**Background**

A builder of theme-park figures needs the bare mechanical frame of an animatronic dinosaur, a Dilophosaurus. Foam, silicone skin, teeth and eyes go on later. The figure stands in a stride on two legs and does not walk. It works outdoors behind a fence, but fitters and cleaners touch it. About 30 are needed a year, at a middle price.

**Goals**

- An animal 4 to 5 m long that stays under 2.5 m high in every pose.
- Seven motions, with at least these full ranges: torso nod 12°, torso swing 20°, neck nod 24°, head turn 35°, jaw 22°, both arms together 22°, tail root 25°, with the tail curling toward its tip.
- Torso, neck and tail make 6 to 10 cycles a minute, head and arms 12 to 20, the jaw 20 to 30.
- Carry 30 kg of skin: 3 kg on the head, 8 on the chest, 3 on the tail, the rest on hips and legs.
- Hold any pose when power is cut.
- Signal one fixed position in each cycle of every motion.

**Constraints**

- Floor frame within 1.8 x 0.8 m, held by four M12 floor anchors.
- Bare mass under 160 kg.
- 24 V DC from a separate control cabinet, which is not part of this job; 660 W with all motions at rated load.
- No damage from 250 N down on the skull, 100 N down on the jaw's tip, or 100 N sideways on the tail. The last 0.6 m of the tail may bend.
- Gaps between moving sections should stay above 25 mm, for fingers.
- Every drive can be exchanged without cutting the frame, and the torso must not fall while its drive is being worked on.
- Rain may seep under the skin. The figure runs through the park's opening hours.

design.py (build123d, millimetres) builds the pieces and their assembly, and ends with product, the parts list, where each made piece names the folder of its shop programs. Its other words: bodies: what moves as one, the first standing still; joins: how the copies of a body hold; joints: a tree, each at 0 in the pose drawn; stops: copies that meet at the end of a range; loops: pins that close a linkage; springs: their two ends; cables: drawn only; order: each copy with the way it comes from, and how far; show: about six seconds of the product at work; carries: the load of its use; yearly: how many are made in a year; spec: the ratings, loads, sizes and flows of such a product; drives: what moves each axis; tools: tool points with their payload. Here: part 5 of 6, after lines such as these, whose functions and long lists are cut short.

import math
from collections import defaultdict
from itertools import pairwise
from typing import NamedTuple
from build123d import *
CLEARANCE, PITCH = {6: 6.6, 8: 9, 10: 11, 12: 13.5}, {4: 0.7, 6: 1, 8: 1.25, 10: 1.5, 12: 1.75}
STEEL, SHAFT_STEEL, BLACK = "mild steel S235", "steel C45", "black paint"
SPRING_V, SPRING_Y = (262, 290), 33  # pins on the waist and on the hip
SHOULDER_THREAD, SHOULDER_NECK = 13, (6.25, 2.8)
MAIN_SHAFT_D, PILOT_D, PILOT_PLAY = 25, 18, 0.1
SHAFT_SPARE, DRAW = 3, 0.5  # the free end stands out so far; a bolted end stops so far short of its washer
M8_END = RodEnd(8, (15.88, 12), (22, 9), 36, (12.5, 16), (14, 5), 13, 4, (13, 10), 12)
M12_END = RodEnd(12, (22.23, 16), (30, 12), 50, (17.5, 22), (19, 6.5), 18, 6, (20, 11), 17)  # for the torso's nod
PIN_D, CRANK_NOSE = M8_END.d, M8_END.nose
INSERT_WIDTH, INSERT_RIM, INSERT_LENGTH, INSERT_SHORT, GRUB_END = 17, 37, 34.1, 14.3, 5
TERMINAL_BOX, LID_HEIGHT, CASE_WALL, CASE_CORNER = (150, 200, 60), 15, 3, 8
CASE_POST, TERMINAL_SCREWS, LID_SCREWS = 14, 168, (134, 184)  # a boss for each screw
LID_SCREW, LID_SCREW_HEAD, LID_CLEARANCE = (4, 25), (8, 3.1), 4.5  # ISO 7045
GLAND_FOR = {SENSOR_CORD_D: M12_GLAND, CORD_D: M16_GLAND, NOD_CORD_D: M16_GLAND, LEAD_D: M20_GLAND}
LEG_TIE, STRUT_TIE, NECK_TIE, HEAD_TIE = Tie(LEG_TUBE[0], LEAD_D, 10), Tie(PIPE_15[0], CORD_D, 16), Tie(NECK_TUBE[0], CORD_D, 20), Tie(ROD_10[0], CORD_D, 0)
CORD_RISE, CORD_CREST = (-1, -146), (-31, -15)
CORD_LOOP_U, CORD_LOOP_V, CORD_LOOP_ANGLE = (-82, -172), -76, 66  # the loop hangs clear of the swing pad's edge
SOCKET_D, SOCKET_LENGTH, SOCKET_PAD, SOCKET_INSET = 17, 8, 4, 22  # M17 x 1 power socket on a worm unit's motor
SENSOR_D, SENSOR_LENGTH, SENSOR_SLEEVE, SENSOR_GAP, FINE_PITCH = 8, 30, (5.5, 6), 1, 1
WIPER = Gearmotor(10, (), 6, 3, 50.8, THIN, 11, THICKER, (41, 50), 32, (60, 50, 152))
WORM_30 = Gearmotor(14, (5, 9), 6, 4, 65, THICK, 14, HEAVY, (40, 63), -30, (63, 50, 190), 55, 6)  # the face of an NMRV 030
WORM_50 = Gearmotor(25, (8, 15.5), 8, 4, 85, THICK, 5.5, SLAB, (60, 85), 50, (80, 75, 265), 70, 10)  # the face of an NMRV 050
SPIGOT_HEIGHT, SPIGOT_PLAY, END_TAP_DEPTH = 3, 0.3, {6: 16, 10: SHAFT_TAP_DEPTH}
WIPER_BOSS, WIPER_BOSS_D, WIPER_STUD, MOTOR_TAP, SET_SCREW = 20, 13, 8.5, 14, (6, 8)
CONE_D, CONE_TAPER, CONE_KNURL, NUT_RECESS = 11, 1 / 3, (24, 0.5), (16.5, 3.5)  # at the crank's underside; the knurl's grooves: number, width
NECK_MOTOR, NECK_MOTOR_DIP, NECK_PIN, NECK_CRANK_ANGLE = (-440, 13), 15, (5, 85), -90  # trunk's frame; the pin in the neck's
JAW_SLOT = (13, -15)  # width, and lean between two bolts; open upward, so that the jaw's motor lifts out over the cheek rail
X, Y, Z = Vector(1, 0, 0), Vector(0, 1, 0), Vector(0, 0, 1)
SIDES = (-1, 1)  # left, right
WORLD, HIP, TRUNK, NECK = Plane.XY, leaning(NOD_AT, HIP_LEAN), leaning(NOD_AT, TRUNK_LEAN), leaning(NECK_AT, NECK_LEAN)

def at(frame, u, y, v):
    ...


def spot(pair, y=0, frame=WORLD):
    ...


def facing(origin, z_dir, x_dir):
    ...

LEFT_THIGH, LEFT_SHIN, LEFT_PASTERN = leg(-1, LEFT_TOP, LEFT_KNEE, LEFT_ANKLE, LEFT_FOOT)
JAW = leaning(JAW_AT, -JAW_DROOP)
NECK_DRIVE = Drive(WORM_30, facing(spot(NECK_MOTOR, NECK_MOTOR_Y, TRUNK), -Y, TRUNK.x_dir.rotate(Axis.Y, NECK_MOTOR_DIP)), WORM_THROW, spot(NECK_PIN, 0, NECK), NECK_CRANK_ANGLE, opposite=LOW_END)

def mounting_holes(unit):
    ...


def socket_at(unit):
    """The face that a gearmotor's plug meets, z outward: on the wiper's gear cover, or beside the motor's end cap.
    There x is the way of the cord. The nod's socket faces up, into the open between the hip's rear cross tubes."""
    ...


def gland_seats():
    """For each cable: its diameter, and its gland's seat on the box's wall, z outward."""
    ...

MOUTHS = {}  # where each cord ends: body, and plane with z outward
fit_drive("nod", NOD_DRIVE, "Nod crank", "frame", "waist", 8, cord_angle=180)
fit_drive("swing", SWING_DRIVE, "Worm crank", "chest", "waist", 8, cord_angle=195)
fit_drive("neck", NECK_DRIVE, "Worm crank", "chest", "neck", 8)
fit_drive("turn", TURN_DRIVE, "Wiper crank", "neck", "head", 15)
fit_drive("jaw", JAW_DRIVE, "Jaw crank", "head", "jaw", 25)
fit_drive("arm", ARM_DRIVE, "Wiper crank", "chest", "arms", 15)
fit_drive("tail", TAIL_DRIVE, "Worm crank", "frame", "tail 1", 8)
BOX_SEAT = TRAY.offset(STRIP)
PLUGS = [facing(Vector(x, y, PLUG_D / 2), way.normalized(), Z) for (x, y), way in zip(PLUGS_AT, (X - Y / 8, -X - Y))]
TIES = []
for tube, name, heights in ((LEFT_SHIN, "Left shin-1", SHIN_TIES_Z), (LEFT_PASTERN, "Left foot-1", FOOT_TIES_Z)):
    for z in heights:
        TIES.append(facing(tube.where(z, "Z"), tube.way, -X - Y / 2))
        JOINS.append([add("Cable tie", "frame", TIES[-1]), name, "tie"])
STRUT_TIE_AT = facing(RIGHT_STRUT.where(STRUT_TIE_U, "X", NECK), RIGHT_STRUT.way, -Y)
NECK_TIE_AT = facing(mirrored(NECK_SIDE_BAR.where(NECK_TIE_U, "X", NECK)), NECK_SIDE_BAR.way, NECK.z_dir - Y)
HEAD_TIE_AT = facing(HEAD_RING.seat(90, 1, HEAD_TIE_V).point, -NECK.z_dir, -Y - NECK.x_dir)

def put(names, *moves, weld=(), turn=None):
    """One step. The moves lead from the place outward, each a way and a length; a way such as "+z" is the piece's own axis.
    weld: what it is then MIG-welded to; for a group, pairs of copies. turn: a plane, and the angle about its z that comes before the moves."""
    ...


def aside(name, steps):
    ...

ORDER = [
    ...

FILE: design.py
    aside("hip", [
        put("Hip post-1"),
        put("Hip brace-1", (-HIP.x_dir, 20), weld=["Hip post-1"]),
        put("Hip top rail-1", (Z, 40), weld=["Hip post-1", "Hip brace-1"]),
        put("Hip low rail-1", (-HIP.z_dir, 40), weld=["Hip post-1"]),
        put("Cross tube-1", (Y, 20), weld=["Hip low rail-1"]),
        put("Cross tube-2", (Y, 220), weld=["Hip low rail-1"]),
        put("Cross tube-3", (Y, 220), weld=["Hip low rail-1"]),
        put("Cross tube-4", (Y, 220), weld=["Hip post-1"]),
        put("Cross tube-5", (Y, 220), weld=["Hip post-1"]),
        put("Cross tube-6", (Y, 220), weld=["Hip top rail-1"]),
        put("Nod motor plate", (Y, 90), weld=["Cross tube-2", "Cross tube-3"]),
        put("Gusset-1", (HIP.z_dir, 310), weld=["Cross tube-2", "Nod motor plate"]),
        put("Sensor lug-1", (Y, 90), weld=["Nod motor plate"]),
        aside("hip right side", [
            put("Hip post-2"),
            put("Hip brace-2", (-HIP.x_dir, 20), weld=["Hip post-2"]),
            put("Hip top rail-2", (Z, 40), weld=["Hip post-2", "Hip brace-2"]),
            put("Hip low rail-2", (-HIP.z_dir, 40), weld=["Hip post-2"]),
        ]),
        put("@hip right side", (Y, 20), weld=[("Hip post-2", "Cross tube-4"), ("Hip post-2", "Cross tube-5"), ("Hip top rail-2", "Cross tube-6"), ("Hip low rail-2", "Cross tube-1"), ("Hip low rail-2", "Cross tube-2"), ("Hip low rail-2", "Cross tube-3")]),
        put("Hip bow", (-HIP.x_dir, 20), weld=["Hip top rail-1", "Hip low rail-1", "Hip top rail-2", "Hip low rail-2"]),
        put("Pipe cap-1", (-HIP.z_dir, 20), weld=["Hip bow"]),
        put("Pipe cap-2", (-HIP.z_dir, 20), weld=["Hip bow"]),
        put("Nod pad-1", (HIP.x_dir, 500), weld=["Hip bow"]),
        put("Nod pad-2", (-HIP.z_dir, 250), weld=["Hip bow"]),
        put("Nod stop-1", (-HIP.x_dir, 20), weld=["Hip bow"]),
        put("Nod stop-2", (-HIP.x_dir, 70), weld=["Hip bow"]),
        put("Prop lug", (-Y, 20), weld=["Nod stop-1"]),
        put("Terminal tray", (-HIP.z_dir, 40), weld=["Cross tube-1", "Cross tube-2"]),
        put("Hip spring post", (HIP.z_dir, 110), weld=["Cross tube-6"]),
        put("Boom cap-1", (HIP.z_dir, 20), weld=["Hip spring post"]),
        put("Spring pin-1", (HIP.z_dir, 20), weld=["Boom cap-1"]),
    ]),
    put("@hip", (HIP.z_dir, 290), weld=[("Hip post-1", "Left thigh"), ("Hip brace-1", "Left thigh"), ("Hip low rail-1", "Left thigh"), ("Hip low rail-1", "Left stay"), ("Hip brace-2", "Right thigh"), ("Hip low rail-2", "Right thigh"), ("Hip low rail-2", "Right stay")]),
    put("Lower boom", (HIP.x_dir, 560), weld=["Bridge"]),
    put("Upper boom", (HIP.x_dir, 460), weld=["Cross tube-5"]),
    put("Left boom", (HIP.x_dir, 470), weld=["Hip post-1"]),
    put("Right boom", (HIP.x_dir, 470), weld=["Hip post-2"]),
    put("Boom cap-2", (X, 20), weld=["Lower boom"]),
    put("Strut cap-1", (X, 20), weld=["Upper boom"]),
    put("Strut cap-2", (X, 20), weld=["Left boom"]),
    put("Strut cap-3", (X, 20), weld=["Right boom"]),
    put("Root ring", (X, 20), weld=["Boom cap-2", "Strut cap-1", "Strut cap-2", "Strut cap-3"]),
    put("Tail motor plate", (Z, 20), (X, 270), weld=["Left boom", "Right boom"]),
    put("Sensor lug-4", (Z, 20), (X, 220), weld=["Tail motor plate"]),
    put("Long lug", (-Z, 20), (X, 70), weld=["Left boom", "Right boom"]),
    put("Bush lug-13", (X, 60), weld=["Root ring"]),
    put("Bush lug-14", (X, 60), weld=["Root ring"]),
    put("Hip top stand off-1", (HIP.z_dir, 150), weld=["Hip top rail-1"]),
    put("Hip top stand off-2", (HIP.z_dir, 150), weld=["Hip top rail-2"]),
    put("Hip stand off-5", (-Y, 210), weld=["Hip post-1"]),
    put("Hip stand off-6", (Y, 210), weld=["Hip post-2"]),
    put("Hip hoop 3", (HIP.x_dir, 540), weld=["Hip stand off-5", "Hip stand off-6"]),
    put("Front boom stand off", (HIP.z_dir, 170), weld=["Upper boom"]),
    put("Hip hoop 4", (X, 420), weld=["Front boom stand off"]),
    put("Rear boom stand off", (HIP.z_dir, 160), weld=["Upper boom"]),
    put("Hip hoop 5", (X, 270), weld=["Rear boom stand off"]),
    put("Hip stand off-1", (-Y, 210), weld=["Hip bow"]),
    put("Hip stand off-2", (Y, 210), weld=["Hip bow"]),
    put("Hip stand off-3", (-Y, 210), weld=["Hip bow"]),
    put("Hip stand off-4", (Y, 210), weld=["Hip bow"]),
    put("Hip hoop 2", (-HIP.x_dir, 900), weld=["Hip top stand off-1", "Hip top stand off-2"]),
    put("Hip hoop 1", (-X, 840), weld=["Hip stand off-1", "Hip stand off-2", "Hip stand off-3", "Hip stand off-4"]),
    put("Hip back wire", (HIP.z_dir, 230), weld=["Root ring", "Hip hoop 3", "Hip hoop 4", "Hip hoop 5", "Hip hoop 2", "Hip hoop 1"]),
    put("Hip belly wire", (-HIP.z_dir, 20), ((2, -1, -2), 980), weld=["Root ring", "Hip hoop 3", "Hip hoop 4", "Hip hoop 5", "Hip hoop 2", "Hip hoop 1"]),
    put("Hip left upper wire", (HIP.z_dir, 260), weld=["Root ring", "Hip hoop 3", "Hip hoop 4", "Hip hoop 5", "Hip hoop 2", "Hip hoop 1"]),
    put("Hip right upper wire", (HIP.z_dir, 260), weld=["Root ring", "Hip hoop 3", "Hip hoop 4", "Hip hoop 5", "Hip hoop 2", "Hip hoop 1"]),
    put("Hip left shoulder wire", (-Y, 230), weld=["Root ring", "Hip hoop 3", "Hip hoop 4", "Hip hoop 5", "Hip hoop 2", "Hip hoop 1"]),
    put("Hip right shoulder wire", (Y, 230), weld=["Root ring", "Hip hoop 3", "Hip hoop 4", "Hip hoop 5", "Hip hoop 2", "Hip hoop 1"]),
    put("Hip left side wire", (-Y, 230), weld=["Root ring", "Hip hoop 3", "Hip hoop 4", "Hip hoop 5", "Hip hoop 2"]),
    put("Hip right side wire", (Y, 230), weld=["Root ring", "Hip hoop 3", "Hip hoop 4", "Hip hoop 5", "Hip hoop 2"]),
    put("Hip left flank wire", (-Y, 230), weld=["Root ring", "Hip hoop 3", "Hip hoop 4", "Hip hoop 5", "Hip hoop 2", "Hip hoop 1"]),
    put("Hip right flank wire", (Y, 230), weld=["Root ring", "Hip hoop 3", "Hip hoop 4", "Hip hoop 5", "Hip hoop 2", "Hip hoop 1"]),
    put("Hip left lower wire", (-HIP.z_dir, 20), ((2, 1, -1), 1060), weld=["Root ring", "Hip hoop 3", "Hip hoop 4", "Hip hoop 5", "Hip hoop 2", "Hip hoop 1"]),
    put("Hip right lower wire", (-HIP.z_dir, 20), ((3, -3, -5), 950), weld=["Root ring", "Hip hoop 3", "Hip hoop 4", "Hip hoop 5", "Hip hoop 2", "Hip hoop 1"]),
    # painted
    put("Pivot bush-13", ("+z", 20), (X, 50)),
    put("Pivot bush-14", ("+z", 20), (X, 50)),
    put(["Worm gearmotor-3", "Worm shaft-3"], (-Z, 40), (X, 90), (-Y - HIP.z_dir, 20), (-HIP.x_dir, 150), (HIP.z_dir - HIP.x_dir, 160), (-HIP.x_dir, 450), (Y, 35), (-HIP.x_dir, 980)),
    put(["Bolt M6-18", "Bolt M6-19"], ("+z", 390)),
    put("Bolt M6-20", ("+z", 20), (X, 250)),
    put("Bolt M6-21", ("+z", 20), (X, 300)),
    put("Worm crank-3", ("+z", 20), (X, 290)),
    put("Set screw-8", ("+z", 300)),
    put("Crank washer-3", ("+z", 10), (X, 280)),
    put("Crank bolt-3", ("+z", 370)),
    put("Park sensor-4", ("+z", 340)),
    put("Sensor nut-4", ("+z", 330)),
    put("Motor plug-4", ("+z", 10), ((-1, -3, 0), 360)),
    put(["Nod gearmotor", "Nod gearmotor shaft"], (-Y, 31), (-HIP.x_dir, 170), (Y, 33), (HIP.z_dir, 100), (-HIP.x_dir, 1160)),
    put(["Bolt M8-1", "Bolt M8-2", "Bolt M8-3", "Bolt M8-4"], ("+z", 20), (Y - HIP.x_dir, 420)),
    put("Nod crank", ("+z", 300)),
    put("Set screw-3", ("+z", 20), (X, 800)),
    put("End washer-2", ("+z", 270)),
    put("End bolt-2", ("+z", 290)),
    put("Park sensor-1", ("+z", 400)),
    put("Sensor nut-1", ("+z", 390)),
    put("Motor plug-1", ("+z", 10), (X, 550)),
    put("Terminal box", ("+z", 10), (-HIP.x_dir, 1200)),
    put(["Bolt M6-22", "Bolt M6-23"], ("+z", 50), (Y, 420)),
    put("Terminal lid", ("+z", 5), (-HIP.x_dir, 1200)),
    put(["Lid screw-1", "Lid screw-2", "Lid screw-3", "Lid screw-4"], ("+z", 30), (-HIP.x_dir, 1200)),
    aside("prop", [
        put("Prop screw"),
        put("Prop nut", ("-z", 60)),
    ]),
    put("@prop", (TRUNK.x_dir, 100), (-Y, 200)),
    put(["Pillow block-1", "Pillow block ring-1"], ("+z", 710)),
    put(["Washer-1", "Washer-2"], ("+z", 690)),
    put(["Bolt M10-1", "Bolt M10-2"], ("+z", 720)),
    put(["Pillow block-2", "Pillow block ring-2"], ("+z", 710)),
    put(["Washer-3", "Washer-4"], ("+z", 690)),
    put(["Bolt M10-3", "Bolt M10-4"], ("+z", 720)),
    aside("waist", [
        put("Waist bow-1"),
        put("Cross tube-7", (-TRUNK.z_dir, 120), weld=["Waist bow-1"]),
        put("Nod lever", (TRUNK.x_dir, 50), weld=["Cross tube-7", "Waist bow-1"]),
        put("Waist bow-2", (-TRUNK.z_dir, 20), weld=["Waist bow-1"]),
        put("Nod seat cheek", (TRUNK.x_dir, 190), weld=["Waist bow-1", "Waist bow-2"]),
        put("Nod cheek", (TRUNK.x_dir, 190), weld=["Waist bow-1", "Waist bow-2"]),
        put("Prop pad", (-Y, 20), weld=["Waist bow-2"]),
        put("Upper swing arm", (-TRUNK.x_dir, 20), weld=["Waist bow-1"]),
        put("Lower swing arm", (-TRUNK.x_dir, 120), weld=["Waist bow-2"]),
        put("Waist spring post", (TRUNK.z_dir, 20), weld=["Waist bow-1"]),
        put("Strut cap-4", (TRUNK.z_dir, 20), weld=["Waist spring post"]),
        put("Spring pin-2", (TRUNK.z_dir, 20), weld=["Strut cap-4"]),
        put("Waist stand off-1", (-Y, 20), weld=["Waist bow-1"]),
        put("Waist stand off-2", (Y, 20), weld=["Waist bow-1"]),
        put("Waist stand off-3", (-Y, 70), weld=["Waist bow-2"]),
        put("Waist stand off-4", (Y, 70), weld=["Waist bow-2"]),
        put("Waist hoop", (-TRUNK.x_dir, 250), weld=["Waist stand off-1", "Waist stand off-2", "Waist stand off-3", "Waist stand off-4"]),
        # painted
    ]),
    put("@waist", (-TRUNK.x_dir, 740)),
    put(["Nod spacer-1", "Nod spacer-2"], (TRUNK.z_dir, 360)),
    put("Nod shaft", ("+z", 440)),
    put("End washer-1", ("+z", 210)),
    put("End bolt-1", ("+z", 230)),
    put(["Set screw-1", "Set screw-2"], ("+z", 660)),
    put(["Nod rod spacer-1", "Nod rod spacer-2"], ("+z", 270)),
    aside("nod link", [
        put("Nod rod"),
        put(["Nod jam nut-1", "Nod jam nut-2"], ("+z", 140)),
        put(["Nod rod end-1", "Nod rod end ball-1"], ("+z", 30)),
        put(["Nod rod end-2", "Nod rod end ball-2"], ("+z", 30)),
    ]),
    put("@nod link", (Y, 9), ((-1, 0, 1), 450)),
    put(["Nod rod bolt-1", "Nod rod bolt-2"], ("+z", 290)),
    put("Balance spring-1", (-Y, 15), (X, 1080)),
    put("Balance spring-2", (Y, 15), (X, 1080)),
    aside("chest", [
        put("Chest front post-1"),
        put("Chest top rail-1", (TRUNK.z_dir, 30), weld=["Chest front post-1"]),
        put("Chest low rail-1", (-Z, 40), weld=["Chest front post-1"]),
        put("Chest rear post-1", (TRUNK.x_dir, 40), weld=["Chest top rail-1", "Chest low rail-1"]),
        put("Chest front top tube", (Y, 20), weld=["Chest front post-1", "Chest top rail-1"]),
        put("Chest front middle tube", (Y, 160), weld=["Chest front post-1"]),
        put("Chest front low tube", (Y, 160), weld=["Chest front post-1", "Chest low rail-1"]),
        put("Chest rear top tube", (Y, 190), weld=["Chest top rail-1", "Chest rear post-1"]),
        put("Chest rear low tube", (Y, 210), weld=["Chest low rail-1", "Chest rear post-1"]),
        put("Neck motor plate", (TRUNK.x_dir, 450), weld=["Chest front middle tube"]),
        put("Gusset-2", (TRUNK.x_dir, 430), weld=["Chest front middle tube", "Neck motor plate"]),
        put("Sensor lug-3", (-Y, 170), weld=["Neck motor plate"]),
        aside("chest right side", [
            put("Chest front post-2"),
            put("Chest top rail-2", (TRUNK.z_dir, 30), weld=["Chest front post-2"]),
            put("Chest low rail-2", (-Z, 40), weld=["Chest front post-2"]),
            put("Chest rear post-2", (TRUNK.x_dir, 40), weld=["Chest top rail-2", "Chest low rail-2"]),
        ]),
        put("@chest right side", (Y, 40), weld=[("Chest front post-2", "Chest front top tube"), ("Chest front post-2", "Chest front middle tube"), ("Chest front post-2", "Chest front low tube"), ("Chest top rail-2", "Chest front top tube"), ("Chest top rail-2", "Chest rear top tube"), ("Chest low rail-2", "Chest front low tube"), ("Chest low rail-2", "Chest rear low tube"), ("Chest rear post-2", "Chest rear top tube"), ("Chest rear post-2", "Chest rear low tube")]),
        put("Swing pad", (TRUNK.x_dir, 30), weld=["Chest rear post-1", "Chest rear post-2"]),
        put("Swing motor plate", (TRUNK.x_dir, 220), weld=["Chest low rail-1", "Chest low rail-2"]),
        put("Sensor lug-2", (-TRUNK.z_dir, 20), weld=["Swing motor plate"]),
        put("Chest plate", (Y, 20), ((1, -1, 1), 140), weld=["Chest front post-1", "Swing motor plate"]),
        put("Shoulder plate-1", (-Y, 40), weld=["Chest front post-1"]),
        put("Shoulder plate-2", (Y, 40), weld=["Chest front post-2"]),
        put("Top strut", (-TRUNK.x_dir, 50), weld=["Chest front top tube"]),
        put("Low strut", (-TRUNK.x_dir, 150), weld=["Chest front low tube"]),
        put("Left strut", (-TRUNK.x_dir, 280), weld=["Chest front post-1"]),
        put("Right strut", (-TRUNK.x_dir, 280), weld=["Chest front post-2"]),
        put("Strut cap-5", (-NECK.x_dir, 150), weld=["Top strut"]),
        put("Strut cap-6", (-NECK.x_dir, 20), weld=["Low strut"]),
        put("Strut cap-7", (-NECK.x_dir, 90), weld=["Left strut"]),
        put("Strut cap-8", (-NECK.x_dir, 90), weld=["Right strut"]),
        put("Collar", (-NECK.x_dir, 20), weld=["Strut cap-5", "Strut cap-6", "Strut cap-7", "Strut cap-8"]),
        put("Bush lug-1", (-NECK.x_dir, 20), weld=["Collar"]),
        put("Bush lug-2", (-NECK.x_dir, 40), weld=["Collar"]),
        put("Bow stand off-1", (-Y, 40), weld=["Chest front post-1"]),
        put("Bow stand off-2", (Y, 40), weld=["Chest front post-2"]),
        put("Bow stand off-3", (-Y, 40), weld=["Chest front post-1"]),
        put("Bow stand off-4", (Y, 40), weld=["Chest front post-2"]),
        put("Shoulder bow", (Z, 270), weld=["Bow stand off-1", "Bow stand off-2", "Bow stand off-3", "Bow stand off-4"]),
        put("Breast bow", (-TRUNK.z_dir, 20), weld=["Chest front low tube"]),
        put("Chest top stand off-1", (TRUNK.z_dir, 50), weld=["Chest top rail-1"]),
        put("Chest top stand off-2", (TRUNK.z_dir, 70), weld=["Chest top rail-2"]),
        put("Chest stand off-1", (-Y, 20), weld=["Chest rear post-1"]),
        put("Chest stand off-2", (Y, 20), weld=["Chest rear post-2"]),
        put("Chest stand off-3", (-Y, 70), weld=["Chest rear post-1"]),
        put("Chest stand off-4", (Y, 70), weld=["Chest rear post-2"]),
        put("Chest hoop 1", (-TRUNK.x_dir, 500), weld=["Chest top stand off-1", "Chest top stand off-2"]),
        put("Chest hoop 2", (X, 90), weld=["Chest stand off-1", "Chest stand off-2", "Chest stand off-3", "Chest stand off-4"]),
        put("Chest back wire", (Z, 270), weld=["Collar", "Shoulder bow", "Chest hoop 1", "Chest hoop 2"]),
        put("Chest belly wire", ("-y", 1190), weld=["Collar", "Breast bow", "Chest hoop 1", "Chest hoop 2"]),
        put("Chest left upper wire", (TRUNK.z_dir, 250), weld=["Collar", "Shoulder bow", "Chest hoop 1", "Chest hoop 2"]),
        put("Chest right upper wire", (TRUNK.z_dir, 250), weld=["Collar", "Shoulder bow", "Chest hoop 1", "Chest hoop 2"]),
        put("Chest left shoulder wire", (-Y, 250), weld=["Collar", "Shoulder bow", "Chest hoop 1", "Chest hoop 2"]),
        put("Chest right shoulder wire", (Y, 250), weld=["Collar", "Shoulder bow", "Chest hoop 1", "Chest hoop 2"]),
        put("Chest left side wire", (-Y, 250), weld=["Collar", "Shoulder bow", "Chest hoop 1", "Chest hoop 2"]),
        put("Chest right side wire", (Y, 250), weld=["Collar", "Shoulder bow", "Chest hoop 1", "Chest hoop 2"]),
        put("Chest left flank wire", (-Y, 250), weld=["Collar", "Shoulder bow", "Chest hoop 1", "Chest hoop 2"]),
        put("Chest right flank wire", (Y, 250), weld=["Collar", "Shoulder bow", "Chest hoop 1", "Chest hoop 2"]),
        put("Chest left lower wire", ((-1, 0, -1), 1140), weld=["Collar", "Breast bow", "Chest hoop 1", "Chest hoop 2"]),
        put("Chest right lower wire", ((-1, 0, -1), 1140), weld=["Collar", "Breast bow", "Chest hoop 1", "Chest hoop 2"]),
        # painted
        put("Pivot bush-1", ("+z", 20), (-X, 60)),
        put("Pivot bush-2", ("+z", 20), (-X, 60)),
        put("Arm bush-1", ("+z", 110)),
        put("Arm bush-2", ("+z", 110)),
        put(["Pillow block-3", "Pillow block ring-3"], ((-1, 0, 1), 120), (X, 250)),
        put(["Washer-5", "Washer-6"], ("+y", 430)),
        put("Bolt M10-5", ("+z", 30), (-X, 720)),
        put("Bolt M10-6", ("+z", 30), (Y, 160)),
        put(["Pillow block-4", "Pillow block ring-4"], ((-1, 1, 0), 20), (Y, 260)),
        put(["Washer-7", "Washer-8"], ("+z", 10), (-TRUNK.z_dir, 230)),
        put(["Bolt M10-7", "Bolt M10-8"], ("+z", 40), (-TRUNK.z_dir, 230)),
        put(["Worm gearmotor-2", "Worm shaft-2"], (Y, 4), (TRUNK.x_dir, 15), (Y, 30), (-TRUNK.z_dir, 90), (-Y - TRUNK.x_dir, 160), (-TRUNK.x_dir, 60), ("-x", 530), turn=(NECK_DRIVE.plane, NECK_MOTOR_DIP)),
        put(["Bolt M6-5", "Bolt M6-6"], ("+z", 270)),
        put("Bolt M6-7", ("+z", 20), (Z, 250)),
        put("Bolt M6-8", ("+z", 270)),
        put("Worm crank-2", ("+z", 240)),
        put("Set screw-7", ("+z", 390)),
        put("Crank washer-2", ("+z", 220)),
        put("Crank bolt-2", ("+z", 240)),
        put("Park sensor-3", ("+z", 20), (TRUNK.z_dir, 190)),
        put("Sensor nut-3", ("+z", 30), (TRUNK.z_dir, 170)),
        put(["Worm gearmotor-1", "Worm shaft-1"], (TRUNK.z_dir, 34), (-Y, 25), (-TRUNK.x_dir, 110), (TRUNK.z_dir - TRUNK.x_dir, 60), (-TRUNK.x_dir, 155), (Z - X, 400)),
        put(["Bolt M6-1", "Bolt M6-2", "Bolt M6-3", "Bolt M6-4"], ("+z", 180)),
        put("Worm crank-1", ("+z", 160)),
        put("Set screw-6", ("+z", 10), (-TRUNK.z_dir, 150)),
        put("Crank washer-1", ("+z", 140)),
        put("Crank bolt-1", ("+z", 150)),
        put("Park sensor-2", ("+z", 20), (TRUNK.x_dir - Y, 300)),
        put("Sensor nut-2", ("+z", 30), (-Y - TRUNK.z_dir, 230)),
        put(["Wiper motor-3", "Wiper shaft-3"], ("-z", 30), (X, 90), (TRUNK.z_dir + TRUNK.x_dir - Y, 120), (-Y, 170)),
        put(["Bolt M6-15", "Bolt M6-16", "Bolt M6-17"], ("+z", 20), (-Y - TRUNK.x_dir, 180)),
        put("Wiper crank-2", ("+z", 130)),
        put("Cone washer-3", ("+z", 120)),
        put("Crank nut-3", ("+z", 120)),
        put("Wiper plug-3", ("+z", 12), (-TRUNK.x_dir, 400)),
        put("Motor plug-2", ("+z", 10), (Y, 210)),
        put("Motor plug-3", ("+z", 80)),
    ]),
    put("@chest", (-TRUNK.x_dir, 700)),
    put("Lower swing spacer", (Y, 50), (-TRUNK.z_dir, 55), (Y, 300)),
    put("Upper swing spacer", (Y, 50), (TRUNK.z_dir, 220)),
    put("Swing shaft", ("+z", 500)),
    put("End washer-3", ("+z", 10), (Y, 340)),
    put("End bolt-3", ("+z", 30), (-Y, 330)),
    put("Set screw-4", ("+z", 660)),
    put("Set screw-5", ("+z", 20), (Y, 330)),
    put("Rod spacer-1", ("+z", 10), (Y, 300)),
    put("Rod spacer-2", ("-x", 330)),
    aside("swing link", [
        put("Swing rod"),
        put("Jam nut-1", ("-z", 30)),
        put("Jam nut-2", ("-z", 30)),
        put(["Rod end-1", "Rod end ball-1"], ("+z", 20)),
        put(["Rod end-2", "Rod end ball-2"], ("+z", 20)),
    ]),
    put("@swing link", ((0, -1, -1), 10), (-Y, 360)),
    put("Rod bolt-1", ("+z", 30), (Y, 310)),
    put("Rod bolt-2", ("+z", 30), (-X, 590)),
    aside("arm lever", [
        put("Arm hub-3"),
        put("Arm lever", (-Y, 20), weld=["Arm hub-3"]),
        # painted
    ]),
    put("@arm lever", ((3, -1, 3), 600)),
    put("Arm shaft", ("+z", 450)),
    put("Cross pin-3", ("+z", 60), (-Y, 300)),
    put(["Rod spacer-8", "Rod spacer-9"], ("+z", 10), (-Y - TRUNK.x_dir, 330)),
    aside("arm link", [
        put("Arm rod"),
        put(["Jam nut-9", "Jam nut-10"], ("+z", 60)),
        put(["Rod end-9", "Rod end ball-9"], ("+z", 20)),
        put(["Rod end-10", "Rod end ball-10"], ("+z", 20)),
    ]),
    put("@arm link", (-Y, 10), (Z, 420)),
    put(["Rod bolt-8", "Rod bolt-9"], ("+z", 34), (TRUNK.x_dir, 20), (TRUNK.z_dir, 420)),
    aside("left upper arm", [
        put("Arm hub-1"),
        put("Upper arm-1", (-TRUNK.z_dir, 20), weld=["Arm hub-1"]),
        put("Bush lug-9", (-TRUNK.z_dir, 20), weld=["Upper arm-1"]),
        # painted
        put("Pivot bush-9", ("+z", 110)),
    ]),
    put("@left upper arm", (-Y, 220)),
    put("Cross pin-1", ("+z", 350)),
    aside("left guide", [
        put("Guide bar-1"),
        put("Bush lug-7", (TRUNK.z_dir, 20), weld=["Guide bar-1"]),
        put("Bush lug-8", (-TRUNK.z_dir, 20), weld=["Guide bar-1"]),
        # painted
        put(["Pivot bush-7", "Pivot bush-8"], ("+z", 110)),
    ]),
    put("@left guide", (-Y, 230)),
    put("Shoulder screw-1", ("+z", 240)),
    put("Pivot nut-7", ("+z", 20), (-X, 260)),
    aside("left forearm", [
        put("Elbow plate-1"),
        put("Left forearm", (-TRUNK.x_dir, 20), weld=["Elbow plate-1"]),
        put("Claw-2", (-TRUNK.x_dir, 20), weld=["Left forearm"]),
        put("Claw-1", (-Y, 40), weld=["Left forearm"]),
        put("Claw-3", (Y, 20), weld=["Left forearm"]),
        # painted
    ]),
    put("@left forearm", (-TRUNK.x_dir, 300)),
    put(["Shoulder screw-2", "Shoulder screw-3"], ("+z", 150)),
    put(["Pivot nut-8", "Pivot nut-9"], ("+z", 510)),
    aside("right upper arm", [
        put("Arm hub-2"),
        put("Upper arm-2", (-TRUNK.z_dir, 20), weld=["Arm hub-2"]),
        put("Bush lug-12", (-TRUNK.z_dir, 20), weld=["Upper arm-2"]),
        # painted
        put("Pivot bush-12", ("+z", 110)),
    ]),
    put("@right upper arm", (Y, 220)),
    put("Cross pin-2", ("+z", 440)),
    aside("right guide", [
        put("Guide bar-2"),
        put("Bush lug-10", (TRUNK.z_dir, 20), weld=["Guide bar-2"]),
        put("Bush lug-11", (-TRUNK.z_dir, 20), weld=["Guide bar-2"]),
        # painted
        put(["Pivot bush-10", "Pivot bush-11"], ("+z", 110)),
    ]),
    put("@right guide", (Y, 230)),
    put("Shoulder screw-4", ("+z", 240)),
    put("Pivot nut-10", ("+z", 20), (-X, 360)),
    aside("right forearm", [
        put("Elbow plate-2"),
        put("Right forearm", (-TRUNK.x_dir, 20), weld=["Elbow plate-2"]),
        put("Claw-5", (-TRUNK.x_dir, 20), weld=["Right forearm"]),
        put("Claw-4", (-Y, 20), weld=["Right forearm"]),
        put("Claw-6", (Y, 40), weld=["Right forearm"]),
        # painted
    ]),
    put("@right forearm", (-TRUNK.x_dir, 390)),
    put(["Shoulder screw-5", "Shoulder screw-6"], ("+z", 150)),
    put("Pivot nut-11", ("+z", 20), ((-1, -1, -1), 590)),
    put("Pivot nut-12", ("+z", 20), (-X, 390)),
    put("Rod spacer-3", ("+z", 350)),
    aside("neck link", [
        put("Neck rod"),
        put("Jam nut-3", ("-z", 30)),
        put("Jam nut-4", ("-z", 30)),
        put(["Rod end-3", "Rod end ball-3"], ("+z", 20)),
        put(["Rod end-4", "Rod end ball-4"], ("+z", 20)),
    ]),
    put("@neck link", (-TRUNK.x_dir, 520)),
    put("Rod bolt-3", ("+z", 360)),
    aside("neck", [
        put("Neck rear ring"),
        put("Neck side bar-1", (-NECK.x_dir, 20), weld=["Neck rear ring"]),
        put("Neck side bar-2", (-NECK.x_dir, 210), weld=["Neck rear ring"]),
        put("Neck top bar", (-NECK.x_dir, 20), weld=["Neck rear ring"]),
        put("Neck low bar", (-NECK.x_dir, 160), weld=["Neck rear ring"]),
        put("Neck front ring", (-NECK.x_dir, 20), weld=["Neck side bar-1", "Neck side bar-2", "Neck top bar", "Neck low bar"]),
        put("Turn motor plate", (-NECK.x_dir, 210), weld=["Neck side bar-1", "Neck side bar-2"]),
        put("Neck lever", (-NECK.z_dir, 20), (NECK.x_dir, 90), weld=["Neck top bar", "Neck rear ring", "Turn motor plate"]),
        put("Pin lug-1", (NECK.x_dir, 50), weld=["Neck rear ring"]),
        put("Pin lug-2", (NECK.x_dir, 50), weld=["Neck rear ring"]),
        put("Bush lug-3", (-NECK.x_dir, 20), weld=["Neck front ring"]),
        put("Bush lug-4", (-NECK.x_dir, 20), weld=["Neck front ring"]),
        put("Neck lower wire-1", (Y, 140), weld=["Neck rear ring", "Neck front ring"]),
        put("Neck lower wire-2", (Y, 40), weld=["Neck rear ring", "Neck front ring"]),
        put("Neck upper wire-1", (-Y, 300), weld=["Neck rear ring", "Neck front ring"]),
        put("Neck upper wire-2", (Y, 300), weld=["Neck rear ring", "Neck front ring"]),
        # painted
        put("Pivot bush-3", ("+z", 20), (-X, 140)),
        put("Pivot bush-4", ("+z", 20), (-X, 40)),
        put(["Wiper motor-1", "Wiper shaft-1"], ("-z", 30), (-NECK.x_dir, 400)),
        put("Bolt M6-9", ("+z", 20), (X, 140)),
        put(["Bolt M6-10", "Bolt M6-11"], ("+z", 20), (NECK.z_dir - Y, 90)),
        put("Wiper crank-1", ("+z", 20), (-Y, 80)),
        put("Cone washer-1", ("+z", 15), (-Y, 70)),
        put("Crank nut-1", ("+z", 15), (-Y, 70)),
        put("Wiper plug-1", ("+z", 250)),
    ]),
    put("@neck", (-NECK.x_dir, 100)),
    put("Knuckle screw-1", ("+z", 270)),
    put("Knuckle screw-2", ("+z", 270)),
    put("Pivot nut-1", ("+z", 20), (Z, 240)),
    put("Pivot nut-2", ("+z", 20), (Z, 240)),
    put("Link washer-1", ("-x", 340)),
    put("Link bolt-1", ("+z", 360)),
    aside("head", [
        put("Head ring"),
        put("Skull top rail", (-X, 130), weld=["Head ring"]),
        put("Skull low rail", (-NECK.x_dir, 210), weld=["Head ring"]),
        put("Skull frame", (-X, 20), weld=["Skull top rail", "Skull low rail"]),
        put("Head front stay", (Y, 90), weld=["Skull top rail", "Skull low rail"]),
        put("Head rear stay", (Y, 90), weld=["Skull top rail", "Skull low rail"]),
        put("Jaw motor plate", (-Y, 80), weld=["Head front stay", "Head rear stay"]),
        put("Jowl wire-1", (Z, 290), weld=["Head ring", "Skull frame"]),
        put("Snout", (-X, 20), weld=["Skull frame"]),
        put("Snout brace-1", (-NECK.z_dir, 260), weld=["Skull frame", "Snout"]),
        put("Snout brace-2", (-NECK.z_dir, 260), weld=["Skull frame", "Snout"]),
        put("Snout bow", (Z, 80), weld=["Snout"]),
        put("Snout loop-1", (-Z, 260), weld=["Snout"]),
        put("Snout loop-2", (-Z, 260), weld=["Snout"]),
        put("Crest wire", (Z, 120), weld=["Head ring", "Skull frame", "Snout", "Snout bow"]),
        put("Crest splice", (Z, 40), weld=["Crest wire"]),
        put("Pin lug-3", (NECK.x_dir, 20), weld=["Head ring"]),
        put("Pin lug-4", (NECK.x_dir, 20), weld=["Head ring"]),
        put("Bush lug-5", (-X, 510), weld=["Skull frame"]),
        put("Bush lug-6", (-X, 510), weld=["Skull frame"]),
        put("Head tiller", (NECK.x_dir, 70), weld=["Head ring", "Head rear stay"]),
        put("Cheek rail-1", (Z, 260), weld=["Head ring", "Skull frame"]),
        put("Cheek rail-2", (Z, 260), weld=["Head ring", "Skull frame"]),
        put("Jowl wire-2", (Y, 30), weld=["Head ring", "Skull frame"]),
        # painted
        put("Pivot bush-5", ("+z", 20), (-X, 500)),
        put("Pivot bush-6", ("+z", 20), (X, 380)),
        put(["Wiper motor-2", "Wiper shaft-2"], (Y, 3.5), (NECK.z_dir.rotate(Axis.Y, -JAW_SLOT[1]), 60), (NECK.z_dir, 37), (Y, 110)),
        put(["Bolt M6-12", "Bolt M6-13", "Bolt M6-14"], ("+z", 20), (-NECK.z_dir, 200)),
        put("Jaw crank", ("+z", 70)),
        put("Cone washer-2", ("+z", 60)),
        put("Crank nut-2", ("+z", 60)),
        put("Wiper plug-2", ("+z", 210)),
        aside("jaw", [
            put("Jaw bar"),
            put("Jaw cross bar", (-X, 420), weld=["Jaw bar"]),
            put("Jaw tube", (JAW.x_dir, 30), weld=["Jaw bar"]),
            put("Jaw lever", ("-x", 30), weld=["Jaw tube"]),
            put("Jaw horn", ("+z", 150), weld=["Jaw cross bar", "Jaw lever"]),
            put("Pin lug-5", (X, 80), weld=["Jaw bar"]),
            put("Pin lug-6", (X, 80), weld=["Jaw bar"]),
            # painted
        ]),
        put("@jaw", (-X, 550)),
        put("Knuckle screw-5", ("+z", 30)),
        put("Knuckle screw-6", ("+z", 30)),
        put("Pivot nut-5", ("+z", 20), (-Z, 140)),
        put("Pivot nut-6", ("+z", 20), (-Z, 140)),
        put(["Rod spacer-6", "Rod spacer-7"], ("+z", 70)),
        aside("jaw link", [
            put("Jaw rod"),
            put("Jam nut-7", ("-z", 30)),
            put("Jam nut-8", ("-z", 30)),
            put(["Rod end-7", "Rod end ball-7"], ("+z", 20)),
            put(["Rod end-8", "Rod end ball-8"], ("+z", 20)),
        ]),
        put("@jaw link", (-Y, 60)),
        put(["Rod bolt-6", "Rod bolt-7"], ("+z", 80)),
    ]),
    put("@head", (-NECK.x_dir, 40)),
    put("Knuckle screw-3", ("+z", 200)),
    put("Knuckle screw-4", ("+z", 1030)),
    put("Pivot nut-3", ("+z", 20), (Y, 340)),
    put("Pivot nut-4", ("+z", 20), (Y, 340)),
    put(["Rod spacer-4", "Rod spacer-5"], ("+z", 10), (-Y, 300)),
    aside("turn link", [
        put("Turn rod"),
        put("Jam nut-5", ("-z", 30)),
        put("Jam nut-6", ("-z", 30)),
        put(["Rod end-5", "Rod end ball-5"], ("+z", 20)),
        put(["Rod end-6", "Rod end ball-6"], ("+z", 20)),
    ]),
    put("@turn link", (TRUNK.z_dir, 20), ((-2, 0, 1), 660)),
    put(["Rod bolt-4", "Rod bolt-5"], ("+z", 40), (-Y, 300)),
    put("Rod spacer-10", ("+z", 10), (X, 270)),
    aside("tail link", [
        put("Tail rod"),
        put("Plunger nut", ("-z", 30)),
        put("Plunger washer-1", ("+z", 130)),
        put("Die spring", ("+z", 130)),
        put("Plunger washer-2", ("+z", 30)),
        put("Lock nut", ("+z", 30)),
        put("Link barrel", ("-z", 150)),
        put("Link plug", ("+z", 30)),
        put("Jam nut-11", ("-z", 30)),
        put(["Rod end-11", "Rod end ball-11"], ("+z", 20)),
        put(["Rod end-12", "Rod end ball-12"], ("+z", 20)),
    ]),
    put("@tail link", (X, 280)),
    put("Rod bolt-10", ("+z", 30), ((-1, -1, 0), 460)),
    aside("tail 1", [
        put("Tail 1 front ring"),
        put("Root post", (-HIP.x_dir, 30), weld=["Tail 1 front ring"]),
        put("Tail 1 top bar", (X, 20), weld=["Tail 1 front ring"]),
        put("Tail 1 low bar", (X, 280), weld=["Tail 1 front ring"]),
        put("Tail 1 falling bar", (X, 300), weld=["Tail 1 front ring"]),
        put("Tail 1 side bar-1", (X, 280), weld=["Tail 1 front ring"]),
        put("Tail 1 side bar-2", (X, 280), weld=["Tail 1 front ring"]),
        put("Tail 1 rising bar", (X, 300), weld=["Tail 1 front ring"]),
        put("Tail 1 hoop", (HIP.x_dir, 150), weld=["Tail 1 top bar", "Tail 1 low bar", "Tail 1 side bar-1", "Tail 1 side bar-2"]),
        put("Tail 1 rear ring", (X, 20), weld=["Tail 1 top bar", "Tail 1 low bar", "Tail 1 side bar-1", "Tail 1 side bar-2", "Tail 1 rising bar", "Tail 1 falling bar"]),
        put("Pin lug-7", (-X, 20), weld=["Tail 1 front ring"]),
        put("Pin lug-8", (-X, 40), weld=["Tail 1 front ring"]),
        put("Tail tiller", (-X, 60), weld=["Tail 1 front ring", "Root post"]),
        put("Bush lug-15", (X, 20), weld=["Tail 1 rear ring"]),
        put("Bush lug-16", (X, 40), weld=["Tail 1 rear ring"]),
        put("Tail 1 long lug", (X, 50), weld=["Tail 1 rear ring"]),
        put("Tail 1 upper wire-1", (Z, 70), weld=["Tail 1 front ring", "Tail 1 hoop", "Tail 1 rear ring"]),
        put("Tail 1 upper wire-2", (Z, 70), weld=["Tail 1 front ring", "Tail 1 hoop", "Tail 1 rear ring"]),
        put("Tail 1 lower wire-1", (-Y, 50), weld=["Tail 1 front ring", "Tail 1 hoop", "Tail 1 rear ring"]),
        put("Tail 1 lower wire-2", (-Z, 60), weld=["Tail 1 front ring", "Tail 1 hoop", "Tail 1 rear ring"]),
        # painted
        put("Pivot bush-15", ("+z", 20), (X, 50)),
        put("Pivot bush-16", ("+z", 20), (X, 50)),
    ]),
    put("@tail 1", (X, 50)),
    put("Knuckle screw-7", ("+z", 450)),
    put("Knuckle screw-8", ("+z", 20), ((-1, -1, -2), 810)),
    put("Pivot nut-13", ("+z", 20), (Y, 340)),
    put("Pivot nut-14", ("+z", 20), (Y, 340)),
    put("Rod spacer-11", ("-x", 40), (Y, 420)),
    put("Rod bolt-11", ("+z", 550)),
    put("Link washer-2", ("+x", 340)),
    aside("tail 1 link", [
        put("Tail 1 rod"),
        put("Jam nut-12", ("-z", 30)),
        put("Jam nut-13", ("-z", 30)),
        put(["Rod end-13", "Rod end ball-13"], ("+z", 20)),
        put(["Rod end-14", "Rod end ball-14"], ("+z", 20)),
    ]),
    put("@tail 1 link", (X, 360)),
    put("Link bolt-2", ("+z", 30), (X, 350)),
    put("Link washer-4", ("-y", 370)),
    aside("tail 2 link", [
        put("Tail 2 rod"),
        put("Jam nut-14", ("-z", 30)),
        put("Jam nut-15", ("-z", 30)),
        put(["Rod end-15", "Rod end ball-15"], ("+z", 20)),
        put(["Rod end-16", "Rod end ball-16"], ("+z", 20)),
    ]),
    put("@tail 2 link", (X, 320)),
    put("Link bolt-4", ("+z", 30), (X, 300)),
    aside("tail 2", [
        put("Tail 2 front ring"),
        put("Tail 2 top bar", (X, 20), weld=["Tail 2 front ring"]),
        put("Tail 2 low bar", (X, 240), weld=["Tail 2 front ring"]),
        put("Tail 2 falling bar", (X, 300), weld=["Tail 2 front ring"]),
        put("Tail 2 side bar-1", (X, 240), weld=["Tail 2 front ring"]),
        put("Tail 2 side bar-2", (X, 240), weld=["Tail 2 front ring"]),
        put("Tail 2 rising bar", (X, 300), weld=["Tail 2 front ring"]),
        put("Tail 2 hoop", ((0.992, 0, -0.124), 130), weld=["Tail 2 top bar", "Tail 2 low bar", "Tail 2 side bar-1", "Tail 2 side bar-2"]),
        put("Tail 2 rear ring", (X, 20), weld=["Tail 2 top bar", "Tail 2 low bar", "Tail 2 side bar-1", "Tail 2 side bar-2", "Tail 2 rising bar", "Tail 2 falling bar"]),
        put("Pin lug-9", (-X, 20), weld=["Tail 2 front ring"]),
        put("Pin lug-10", (-X, 40), weld=["Tail 2 front ring"]),
        put("Link lug", (-X, 50), weld=["Tail 2 front ring"]),
        put("Bush lug-17", (X, 20), weld=["Tail 2 rear ring"]),
        put("Bush lug-18", (X, 40), weld=["Tail 2 rear ring"]),
        put("Tail 2 long lug", (X, 50), weld=["Tail 2 rear ring"]),
        put("Tail 2 upper wire-1", (-Y, 50), weld=["Tail 2 front ring", "Tail 2 hoop", "Tail 2 rear ring"]),
        put("Tail 2 upper wire-2", (Y, 50), weld=["Tail 2 front ring", "Tail 2 hoop", "Tail 2 rear ring"]),
        put("Tail 2 lower wire-1", (-Y, 50), weld=["Tail 2 front ring", "Tail 2 hoop", "Tail 2 rear ring"]),
        put("Tail 2 lower wire-2", (Y, 50), weld=["Tail 2 front ring", "Tail 2 hoop", "Tail 2 rear ring"]),
        # painted
        put("Pivot bush-17", ("+z", 20), (X, 50)),
        put("Pivot bush-18", ("+z", 20), (X, 50)),
    ]),
    put("@tail 2", (X, 330)),
    put("Knuckle screw-9", ("+z", 490)),
    put("Knuckle screw-10", ("+z", 20), ((-1, -1, -2), 810)),
    put("Pivot nut-15", ("+z", 20), (Y, 340)),
    put("Pivot nut-16", ("+z", 20), (X, 340)),
    put("Link washer-3", ("+y", 290)),
    put("Link bolt-3", ("+z", 570)),
    put("Link washer-6", ("-y", 350)),
    aside("tail 3 link", [
        put("Tail 3 rod"),
        put("Jam nut-16", ("-z", 30)),
        put("Jam nut-17", ("-z", 30)),
        put(["Rod end-17", "Rod end ball-17"], ("+z", 20)),
        put(["Rod end-18", "Rod end ball-18"], ("+z", 20)),
    ]),
    put("@tail 3 link", (X, 270)),
    put("Link bolt-6", ("+z", 30), ((-1, 1, 0), 460)),
    aside("tail 3", [
        put("Tail 3 front ring"),
        put("Tail 3 top bar", (X, 20), weld=["Tail 3 front ring"]),
        put("Tail 3 low bar", (X, 210), weld=["Tail 3 front ring"]),
        put("Tail 3 side bar-1", (X, 210), weld=["Tail 3 front ring"]),
        put("Tail 3 side bar-2", (X, 210), weld=["Tail 3 front ring"]),
        put("Tail 3 hoop", ((5, 0, -1), 110), weld=["Tail 3 top bar", "Tail 3 low bar", "Tail 3 side bar-1", "Tail 3 side bar-2"]),
        put("Tail 3 rear ring", (X, 20), weld=["Tail 3 top bar", "Tail 3 low bar", "Tail 3 side bar-1", "Tail 3 side bar-2"]),
        put("Pin lug-11", (-X, 20), weld=["Tail 3 front ring"]),
        put("Pin lug-12", (-X, 40), weld=["Tail 3 front ring"]),
        put("Tail 3 link lug", (-X, 50), weld=["Tail 3 front ring"]),
        put("Bush lug-19", (X, 20), weld=["Tail 3 rear ring"]),
        put("Bush lug-20", (X, 40), weld=["Tail 3 rear ring"]),
        put("Tail 3 upper wire-1", (-Y, 40), weld=["Tail 3 front ring", "Tail 3 hoop", "Tail 3 rear ring"]),
        put("Tail 3 upper wire-2", (Z, 70), weld=["Tail 3 front ring", "Tail 3 hoop", "Tail 3 rear ring"]),
        put("Tail 3 lower wire-1", (-Y, 40), weld=["Tail 3 front ring", "Tail 3 hoop", "Tail 3 rear ring"]),
        put("Tail 3 lower wire-2", (Y, 40), weld=["Tail 3 front ring", "Tail 3 hoop", "Tail 3 rear ring"]),
        # painted
        put("Pivot bush-19", ("+z", 20), (X, 30)),
        put("Pivot bush-20", ("+z", 20), (X, 30)),
    ]),
    put("@tail 3", (X, 290)),
    put("Knuckle screw-11", ("+z", 550)),
    put("Knuckle screw-12", ("+z", 20), ((-1, -1, -2), 810)),
    put("Pivot nut-17", ("+z", 20), (Y, 340)),
    put("Pivot nut-18", ("+z", 20), (X, 290)),
    put("Link washer-5", ("+y", 300)),
    put("Link bolt-5", ("+z", 620)),
    aside("tail 4", [
        put("Tail 4 front ring"),
        put("Tail 4 top bar", (X, 20), weld=["Tail 4 front ring"]),
        put("Tail 4 low bar", (X, 210), weld=["Tail 4 front ring"]),
        put("Tail 4 side bar-1", (X, 210), weld=["Tail 4 front ring"]),
        put("Tail 4 side bar-2", (X, 210), weld=["Tail 4 front ring"]),
        put("Tail 4 hoop", ((5, 0, -1), 110), weld=["Tail 4 top bar", "Tail 4 low bar", "Tail 4 side bar-1", "Tail 4 side bar-2"]),
        put("Tail 4 rear ring", (X, 20), weld=["Tail 4 top bar", "Tail 4 low bar", "Tail 4 side bar-1", "Tail 4 side bar-2"]),
        put("Pin lug-13", (-X, 20), weld=["Tail 4 front ring"]),
        put("Pin lug-14", (-X, 40), weld=["Tail 4 front ring"]),
        put("Tail 4 link lug", (-X, 50), weld=["Tail 4 front ring"]),
        put("Tail post", (X, 20), weld=["Tail 4 rear ring"]),
        put("Tail strip", (X, 20), weld=["Tail post"]),
        put("Tail 4 upper wire-1", (Z, 70), weld=["Tail 4 front ring", "Tail 4 hoop", "Tail 4 rear ring"]),
        put("Tail 4 upper wire-2", (Y, 40), weld=["Tail 4 front ring", "Tail 4 hoop", "Tail 4 rear ring"]),
        put("Tail 4 lower wire-1", (-Y, 40), weld=["Tail 4 front ring", "Tail 4 hoop", "Tail 4 rear ring"]),
        put("Tail 4 lower wire-2", (Y, 40), weld=["Tail 4 front ring", "Tail 4 hoop", "Tail 4 rear ring"]),
        # painted
    ]),
    put("@tail 4", (X, 40)),
    put("Knuckle screw-13", ("+z", 600)),
    put("Knuckle screw-14", ("+z", 20), ((-1, -1, -2), 810)),
    put("Pivot nut-19", ("+z", 20), (Y, 340)),
    put("Pivot nut-20", ("+z", 20), (Y, 340)),
    put("Link washer-7", ("+y", 310)),
    put("Link bolt-7", ("+z", 650)),
    put("Power plug", (Z, 1740)),
    put("Control plug", ((-1, 0, 1), 2320)),
    {"put": [f"Cable tie-{k + 1}" for k in range(len(TIES))], "in_place": "tied"},
    {"put": ["Strut tie-1", "Neck tie-1", "Head tie-1"], "in_place": "tied"},
]

# ---------------------------------------------------------------- Cables


def cable(d, start, stations, end, finish="black rubber"):
    """From one mouth (body, plane with z outward) through stations (body, point) into another."""
    points = [start[1].origin, *(station[1] for station in stations), end[1].origin]
    ways = [((b - a).normalized() + (c - b).normalized()).normalized() for a, b, c in zip(points, points[1:], points[2:])]
    through = [[body, point, given[0] if given else way] for (body, point, *given), way in zip(stations, ways)]
    return {"d": d, "finish": finish, "through": [[start[0], points[0], start[1].z_dir], *through, [end[0], points[-1], -end[1].z_dir]]}


def on(body, frame, *points):
    return [(body, at(frame, *point)) for point in points]


def tied(body, tie, size, side=0):
    return body, tie.from_local_coords(X.rotate(Axis.Z, side * size.angle) * size.rise), tie.z_dir


def cord(name, stations, end=None, finish="black rubber"):
    """From the inner end of its gland to its plug or switch."""
    d, seat = gland_seats()[name]
    gland, seat = GLAND_FOR[d], Plane(BOX_SEAT.location * seat.location)
    cap = ("frame", seat.offset(gland.height).origin, seat.z_dir)
    return cable(d, ("frame", seat.offset(-CASE_WALL - gland.nut[1])), [cap, *stations], end or MOUTHS[name], finish)


def lead(name, side, hang, floor, plug, finish):
    ties = [tied("frame", tie, LEG_TIE, side) for tie in TIES]
    ankle = ("frame", LEFT_SHIN.end + sum((point - tie.origin for (_, point, _), tie in zip(ties[2:4], TIES[2:4])), Vector()) * 0.68)
    stations = [*on("frame", HIP, *hang), *ties[:3], ankle, *ties[3:], *on("frame", WORLD, *floor)]
    return cord(name, stations, ("frame", facing(plug.origin, -plug.z_dir, Z)), finish)


def to_the_chest(y, *chest):
    rise, crest = ("frame", spot(CORD_RISE, y, HIP), HIP.z_dir), ("frame", spot(CORD_CREST, y, HIP), -HIP.x_dir)
    loop = [
        (body, at(TRUNK, u, y, CORD_LOOP_V), -TRUNK.x_dir.rotate(Axis.Y, way * CORD_LOOP_ANGLE))
        for body, u, way in zip(("waist", "chest"), CORD_LOOP_U, SIDES)
    ]
    return [rise, crest, *loop, *on("chest", TRUNK, *chest)]


def to_the_neck(side, *neck):
    """From the tie on the right strut through the neck's axis, and over the turn motor's plate to the tie on the side bar."""
    return [tied("chest", STRUT_TIE_AT, STRUT_TIE, side), *on("neck", NECK, *neck), tied("neck", NECK_TIE_AT, NECK_TIE, side)]

CABLES = [
    lead("power", -1, [(191, -181, -234), (234, -186, -323)], [(-66, -310, 115), (-60, -355, 80), (20, -390, 28)], PLUGS[0], "black rubber"),
    lead("control", 1, [(116, -182, -232), (198, -171, -317)], [(-90, -255, 100), (-85, -120, 90), (-85, 60, 92), (-130, 190, 100), (-185, 190, 40)], PLUGS[1], "grey rubber"),
    cord("nod", on("frame", HIP, (294, -75, -151), (332, -80, -40), (398, -52, 23))),
    cord("nod sensor", on("frame", HIP, (277, -44, -189), (281, -73, -110), (280, -72, 60), (312, -13, 110), (341, 33, 105))),
    cord("tail", on("frame", HIP, (380, 15, -190), (508, 1, -147))),
    cord("tail sensor", on("frame", HIP, (380, 66, -195), (460, 70, -90), (600, 65, 20), (739, 75, 40))),
    cord("swing sensor", to_the_chest(-48, (-235, -50, -55), (-310, -48, -105), (-390, -46, -150), (-433, -35, -184))),
    cord("arm", to_the_chest(-39, (-225, -39, -39), (-480, -51, 12), (-557, -51, 7), (-570, -23, -23))),
    cord("swing", to_the_chest(-29, (-230, -26, -51), (-310, 2, -80), (-410, 22, -94))),
    cord("turn", [*to_the_chest(28, (-230, 26, -49), (-400, 24, -66), (-590, 35, -66)), *to_the_neck(-1, (-9, 28, -2), (-77, 45, 10)), *on("neck", NECK, (-199, 32, -54), (-166, -13, -81))]),
    cord("jaw", [*to_the_chest(37, (-230, 36, -50), (-400, 35, -62), (-590, 46, -55)), *to_the_neck(1, (-8, 46, 0), (-79, 60, 8)), *on("neck", NECK, (-226, 15, -23)), *on("head", NECK, (-270, -7, 36), (-292, 46, 45)), tied("head", HEAD_TIE_AT, HEAD_TIE)]),
    cord("neck sensor", to_the_chest(44, (-240, 42, -15), (-366, 40, 78), (-404, 32, 103))),
    cord("neck", to_the_chest(51, (-196, 72, -45), (-218, 130, -61))),
]

# ---------------------------------------------------------------- Product


def thread(d, start, end, male=False, pitch=None):
    return {"male": male, "d": d, "pitch": pitch or PITCH[d], "from": Vector(start), "to": Vector(end)}


def tapped_bosses(unit):
    return [thread(unit.screw, hole.position, hole.position - Z * MOTOR_TAP) for hole in mounting_holes(unit).locations]


def threaded_socket(unit):
    return thread(SOCKET_D, socket_at(unit).offset(SOCKET_LENGTH).origin, socket_at(unit).origin, male=True, pitch=FINE_PITCH)


def tapped_end(unit):
    end = unit.seat + unit.crank - DRAW
    return thread(unit.end_bolt, Z * end, Z * (end - END_TAP_DEPTH[unit.end_bolt]))


def tapped_shank(size):
    return thread(size.d, (0, 0, -size.reach), (0, 0, size.shank[1] - size.reach))


def bought(name, material, finish, grams, *threads):
    return {"bought": name, "material": material, "finish": finish, "grams": grams, **({"threads": list(threads)} if threads else {})}


WIPER_NAME = "wiper motor 24 V DC 40 W with worm gear 60:1, 6 N m, self-locking, with park contact and thermal switch, knurled cone 1:3 and M8"
WORM_30_NAME = "geared motor 24 V DC 60 W, worm size 30, 250:1, 18 N m, self-locking, with thermal switch"
WORM_50_NAME = "geared motor 24 V DC 200 W, worm size 50, 300:1, 80 N m, self-locking, with thermal switch"
BLOCK_NAME = "pillow block ball bearing UCP205, sealed"
M8_END_NAME, M12_END_NAME = "female rod end M8, right-hand, bore 8, 10 kN", "female rod end M12, right-hand, bore 12, 19 kN"
BUSH_STRIP = "mild steel strip with sintered bronze and PTFE lining"
WIPER_TIP, GRUB_Z = WIPER.seat + WIPER.crank, INSERT_LENGTH - INSERT_SHORT - GRUB_END
SHOULDER_M8 = thread(PIN_D, Z * -SHOULDER_NECK[1], Z * -SHOULDER_THREAD, male=True)
BOUGHT = {
    "Wiper motor": bought(WIPER_NAME, "aluminium A380", BLACK, 1250, *tapped_bosses(WIPER)),
    "Wiper shaft": bought(WIPER_NAME, "steel C45", "blackened steel", 54, thread(PIN_D, Z * (WIPER_TIP + WIPER_STUD), Z * (WIPER_TIP - NUT_RECESS[1]), male=True)),
    "Worm gearmotor": bought(WORM_30_NAME, "aluminium A380", BLACK, 3040, *tapped_bosses(WORM_30), threaded_socket(WORM_30)),
    "Worm shaft": bought(WORM_30_NAME, "steel C45", "blackened steel", 156, tapped_end(WORM_30)),
    "Nod gearmotor": bought(WORM_50_NAME, "aluminium A380", BLACK, 7470, *tapped_bosses(WORM_50), threaded_socket(WORM_50)),
    "Nod gearmotor shaft": bought(WORM_50_NAME, "steel C45", "blackened steel", 530, tapped_end(WORM_50)),
    "Pillow block": bought(BLOCK_NAME, "cast iron", BLACK, 680),
    "Pillow block ring": bought(BLOCK_NAME, "bearing steel 100Cr6", "steel", 120, thread(SET_SCREW[0], (INSERT_RIM / 2, 0, GRUB_Z), (MAIN_SHAFT_D / 2, 0, GRUB_Z))),
    "Rod end": bought(M8_END_NAME, "zinc steel", "blackened steel", 32.7, tapped_shank(M8_END)),
    "Rod end ball": bought(M8_END_NAME, "bearing steel 100Cr6", "steel", 10.3),
    "Nod rod end": bought(M12_END_NAME, "zinc steel", "blackened steel", 81, tapped_shank(M12_END)),
    "Nod rod end ball": bought(M12_END_NAME, "bearing steel 100Cr6", "steel", 26),
    "Pivot bush": bought("flanged composite bush 10 x 12 x 9, flange 18", BUSH_STRIP, "tin-plated steel", 3.4),
    "Arm bush": bought("flanged composite bush 15 x 17 x 9, flange 23", BUSH_STRIP, "tin-plated steel", 5),
    "Shoulder screw": bought("shoulder screw 10 x 10, M8, ISO 7379, 12.9", "alloy steel 42CrMo4", "blackened steel", 20, SHOULDER_M8),
    "Knuckle screw": bought("shoulder screw 10 x 16, M8, ISO 7379, 12.9", "alloy steel 42CrMo4", "blackened steel", 24, SHOULDER_M8),
    "Cross pin": bought("slotted spring pin ISO 8752 5 x 28, heavy duty, 17.54 kN", "spring steel", "blackened steel", 2.6),
    "End washer": bought("large or penny washer ISO7093 M10, 30 x 2.5, zinc steel", "mild steel", "zinc steel", 12.2),
    "Crank washer": bought("large or penny washer ISO7093 M6, 18 x 1.6, zinc steel", "mild steel", "zinc steel", 2.8),
    "Plunger washer": bought("large or penny washer ISO7093 M8, 24 x 2, zinc steel", "mild steel", "zinc steel", 6.2),
    "Cone washer": bought("hardened washer ISO7089 M8, 16 x 1.6, 300 HV", "steel C45", "blackened steel", 1.8),
    "Die spring": bought("die spring ISO 10243 light load 25 x 127, free length 127, 16.7 N/mm", "spring steel", "green paint", 110),
    "Balance spring": bought("extension spring 4 x 32, free length 290, 2.1 N/mm, 50 N initial tension", "spring steel", BLACK, 500),
    "Terminal box": bought(
        "terminal box IP65 200 x 150 x 75 with 13 cable glands and 25 terminals of 24 A on a rail, 24 V", "PC", "black plastic", 770,
        *[thread(6, (0, side * TERMINAL_SCREWS / 2, 0), (0, side * TERMINAL_SCREWS / 2, MOTOR_TAP)) for side in SIDES],
        *[thread(LID_SCREW[0], hole.position + Z * TERMINAL_BOX[2], hole.position + Z * (TERMINAL_BOX[2] - MOTOR_TAP)) for hole in GridLocations(*LID_SCREWS, 2, 2).locations],
    ),
    "Terminal lid": bought("lid 200 x 150 of that box, with its gasket", "PC", "black plastic", 140),
    "Cable tie": {**bought("UV-proof nylon tie 4.8 x 300", "PA6", "black plastic", 2), "flexible": True},
    **{name: {**bought("UV-proof nylon tie 4.8 x 120", "PA6", "black plastic", 1), "flexible": True} for name in ("Strut tie", "Neck tie", "Head tie")},
    "Power plug": bought("keyed round plug IP67, 16 poles of 13 A", "PA6", "white plastic", 70),
    "Control plug": bought("keyed round plug IP67, 12 poles of 5 A", "PA6", "white plastic", 70),
    "Motor plug": bought("keyed angled power plug M17 IP67, 2 poles of 20 A", "zinc", "black plastic", 45, thread(SOCKET_D, (0, 0, 0), Z * (SOCKET_LENGTH + 1), pitch=FINE_PITCH)),
    "Wiper plug": bought("keyed latching blade plug, 3 poles of 15 A", "PA6", "red plastic", 5),
    "Park sensor": bought(
        "inductive proximity switch M8 x 1 x 30, 2 mm, PNP, 10 to 30 V DC, IP67, with its cord", "stainless steel 303", "steel", 12,
        thread(SENSOR_D, (0, 0, 0), Z * SENSOR_LENGTH, male=True, pitch=FINE_PITCH),
    ),
    **{
        name: {"bought": standard, "finish": "blackened steel"}
        for name, standard in {
            "Bolt M6": "ISO4017 M6x16", "Bolt M8": "ISO4017 M8x20", "Bolt M10": "ISO4017 M10x30", "Rod bolt": "ISO4017 M8x30", "Nod rod bolt": "ISO4017 M12x40",
            "Link bolt": "ISO4017 M8x25", "End bolt": "ISO4017 M10x20", "Crank bolt": "ISO4017 M6x16",
            "Prop screw": "ISO4017 M12x80", "Prop nut": "ISO4035 M12", "Crank nut": "ISO7040 M8", "Lock nut": "ISO7040 M8", "Plunger nut": "ISO4032 M8",
            "Jam nut": "ISO4035 M8", "Pivot nut": "ISO4035 M8", "Nod jam nut": "ISO4035 M12", "Sensor nut": "ISO4035 M8x1",
            "Washer": "ISO7089 M10", "Link washer": "ISO7089 M8", "Set screw": "ISO4026 M6x8", "Lid screw": "ISO7045 M4x25",
        }.items()
    },
}
OF_SHAFT_STEEL = ("Nod shaft", "Swing shaft", "Arm shaft", "Rod spacer", "Nod rod spacer", "Link barrel", "Link plug")


def made(name):
    material, finish = (SHAFT_STEEL, "blackened steel") if name in OF_SHAFT_STEEL else (STEEL, BLACK)
    return {"folder": name.lower().replace(" ", "_"), "material": material, "finish": finish}


def plain(value):
    """Vectors as lists of numbers."""
    if isinstance(value, dict):
        return {key: plain(item) for key, item in value.items()}
    if isinstance(value, (list, tuple, Vector)):
        return [plain(item) for item in value]
    return round(value, 5) if isinstance(value, float) else value


def hook(pin, side):
    return pin.origin + Y * (side * SPRING_Y)


SHOW_TURNS = {"nod": 1, "swing": 1, "neck": 1, "turn": 1, "jaw": 3, "arm": 1, "tail": 1}
SHOW = [{"move": {f"{name} crank": 120 * third * turns for name, turns in SHOW_TURNS.items()}, "seconds": 2.5, "steady": True} for third in (1, 2, 3)]
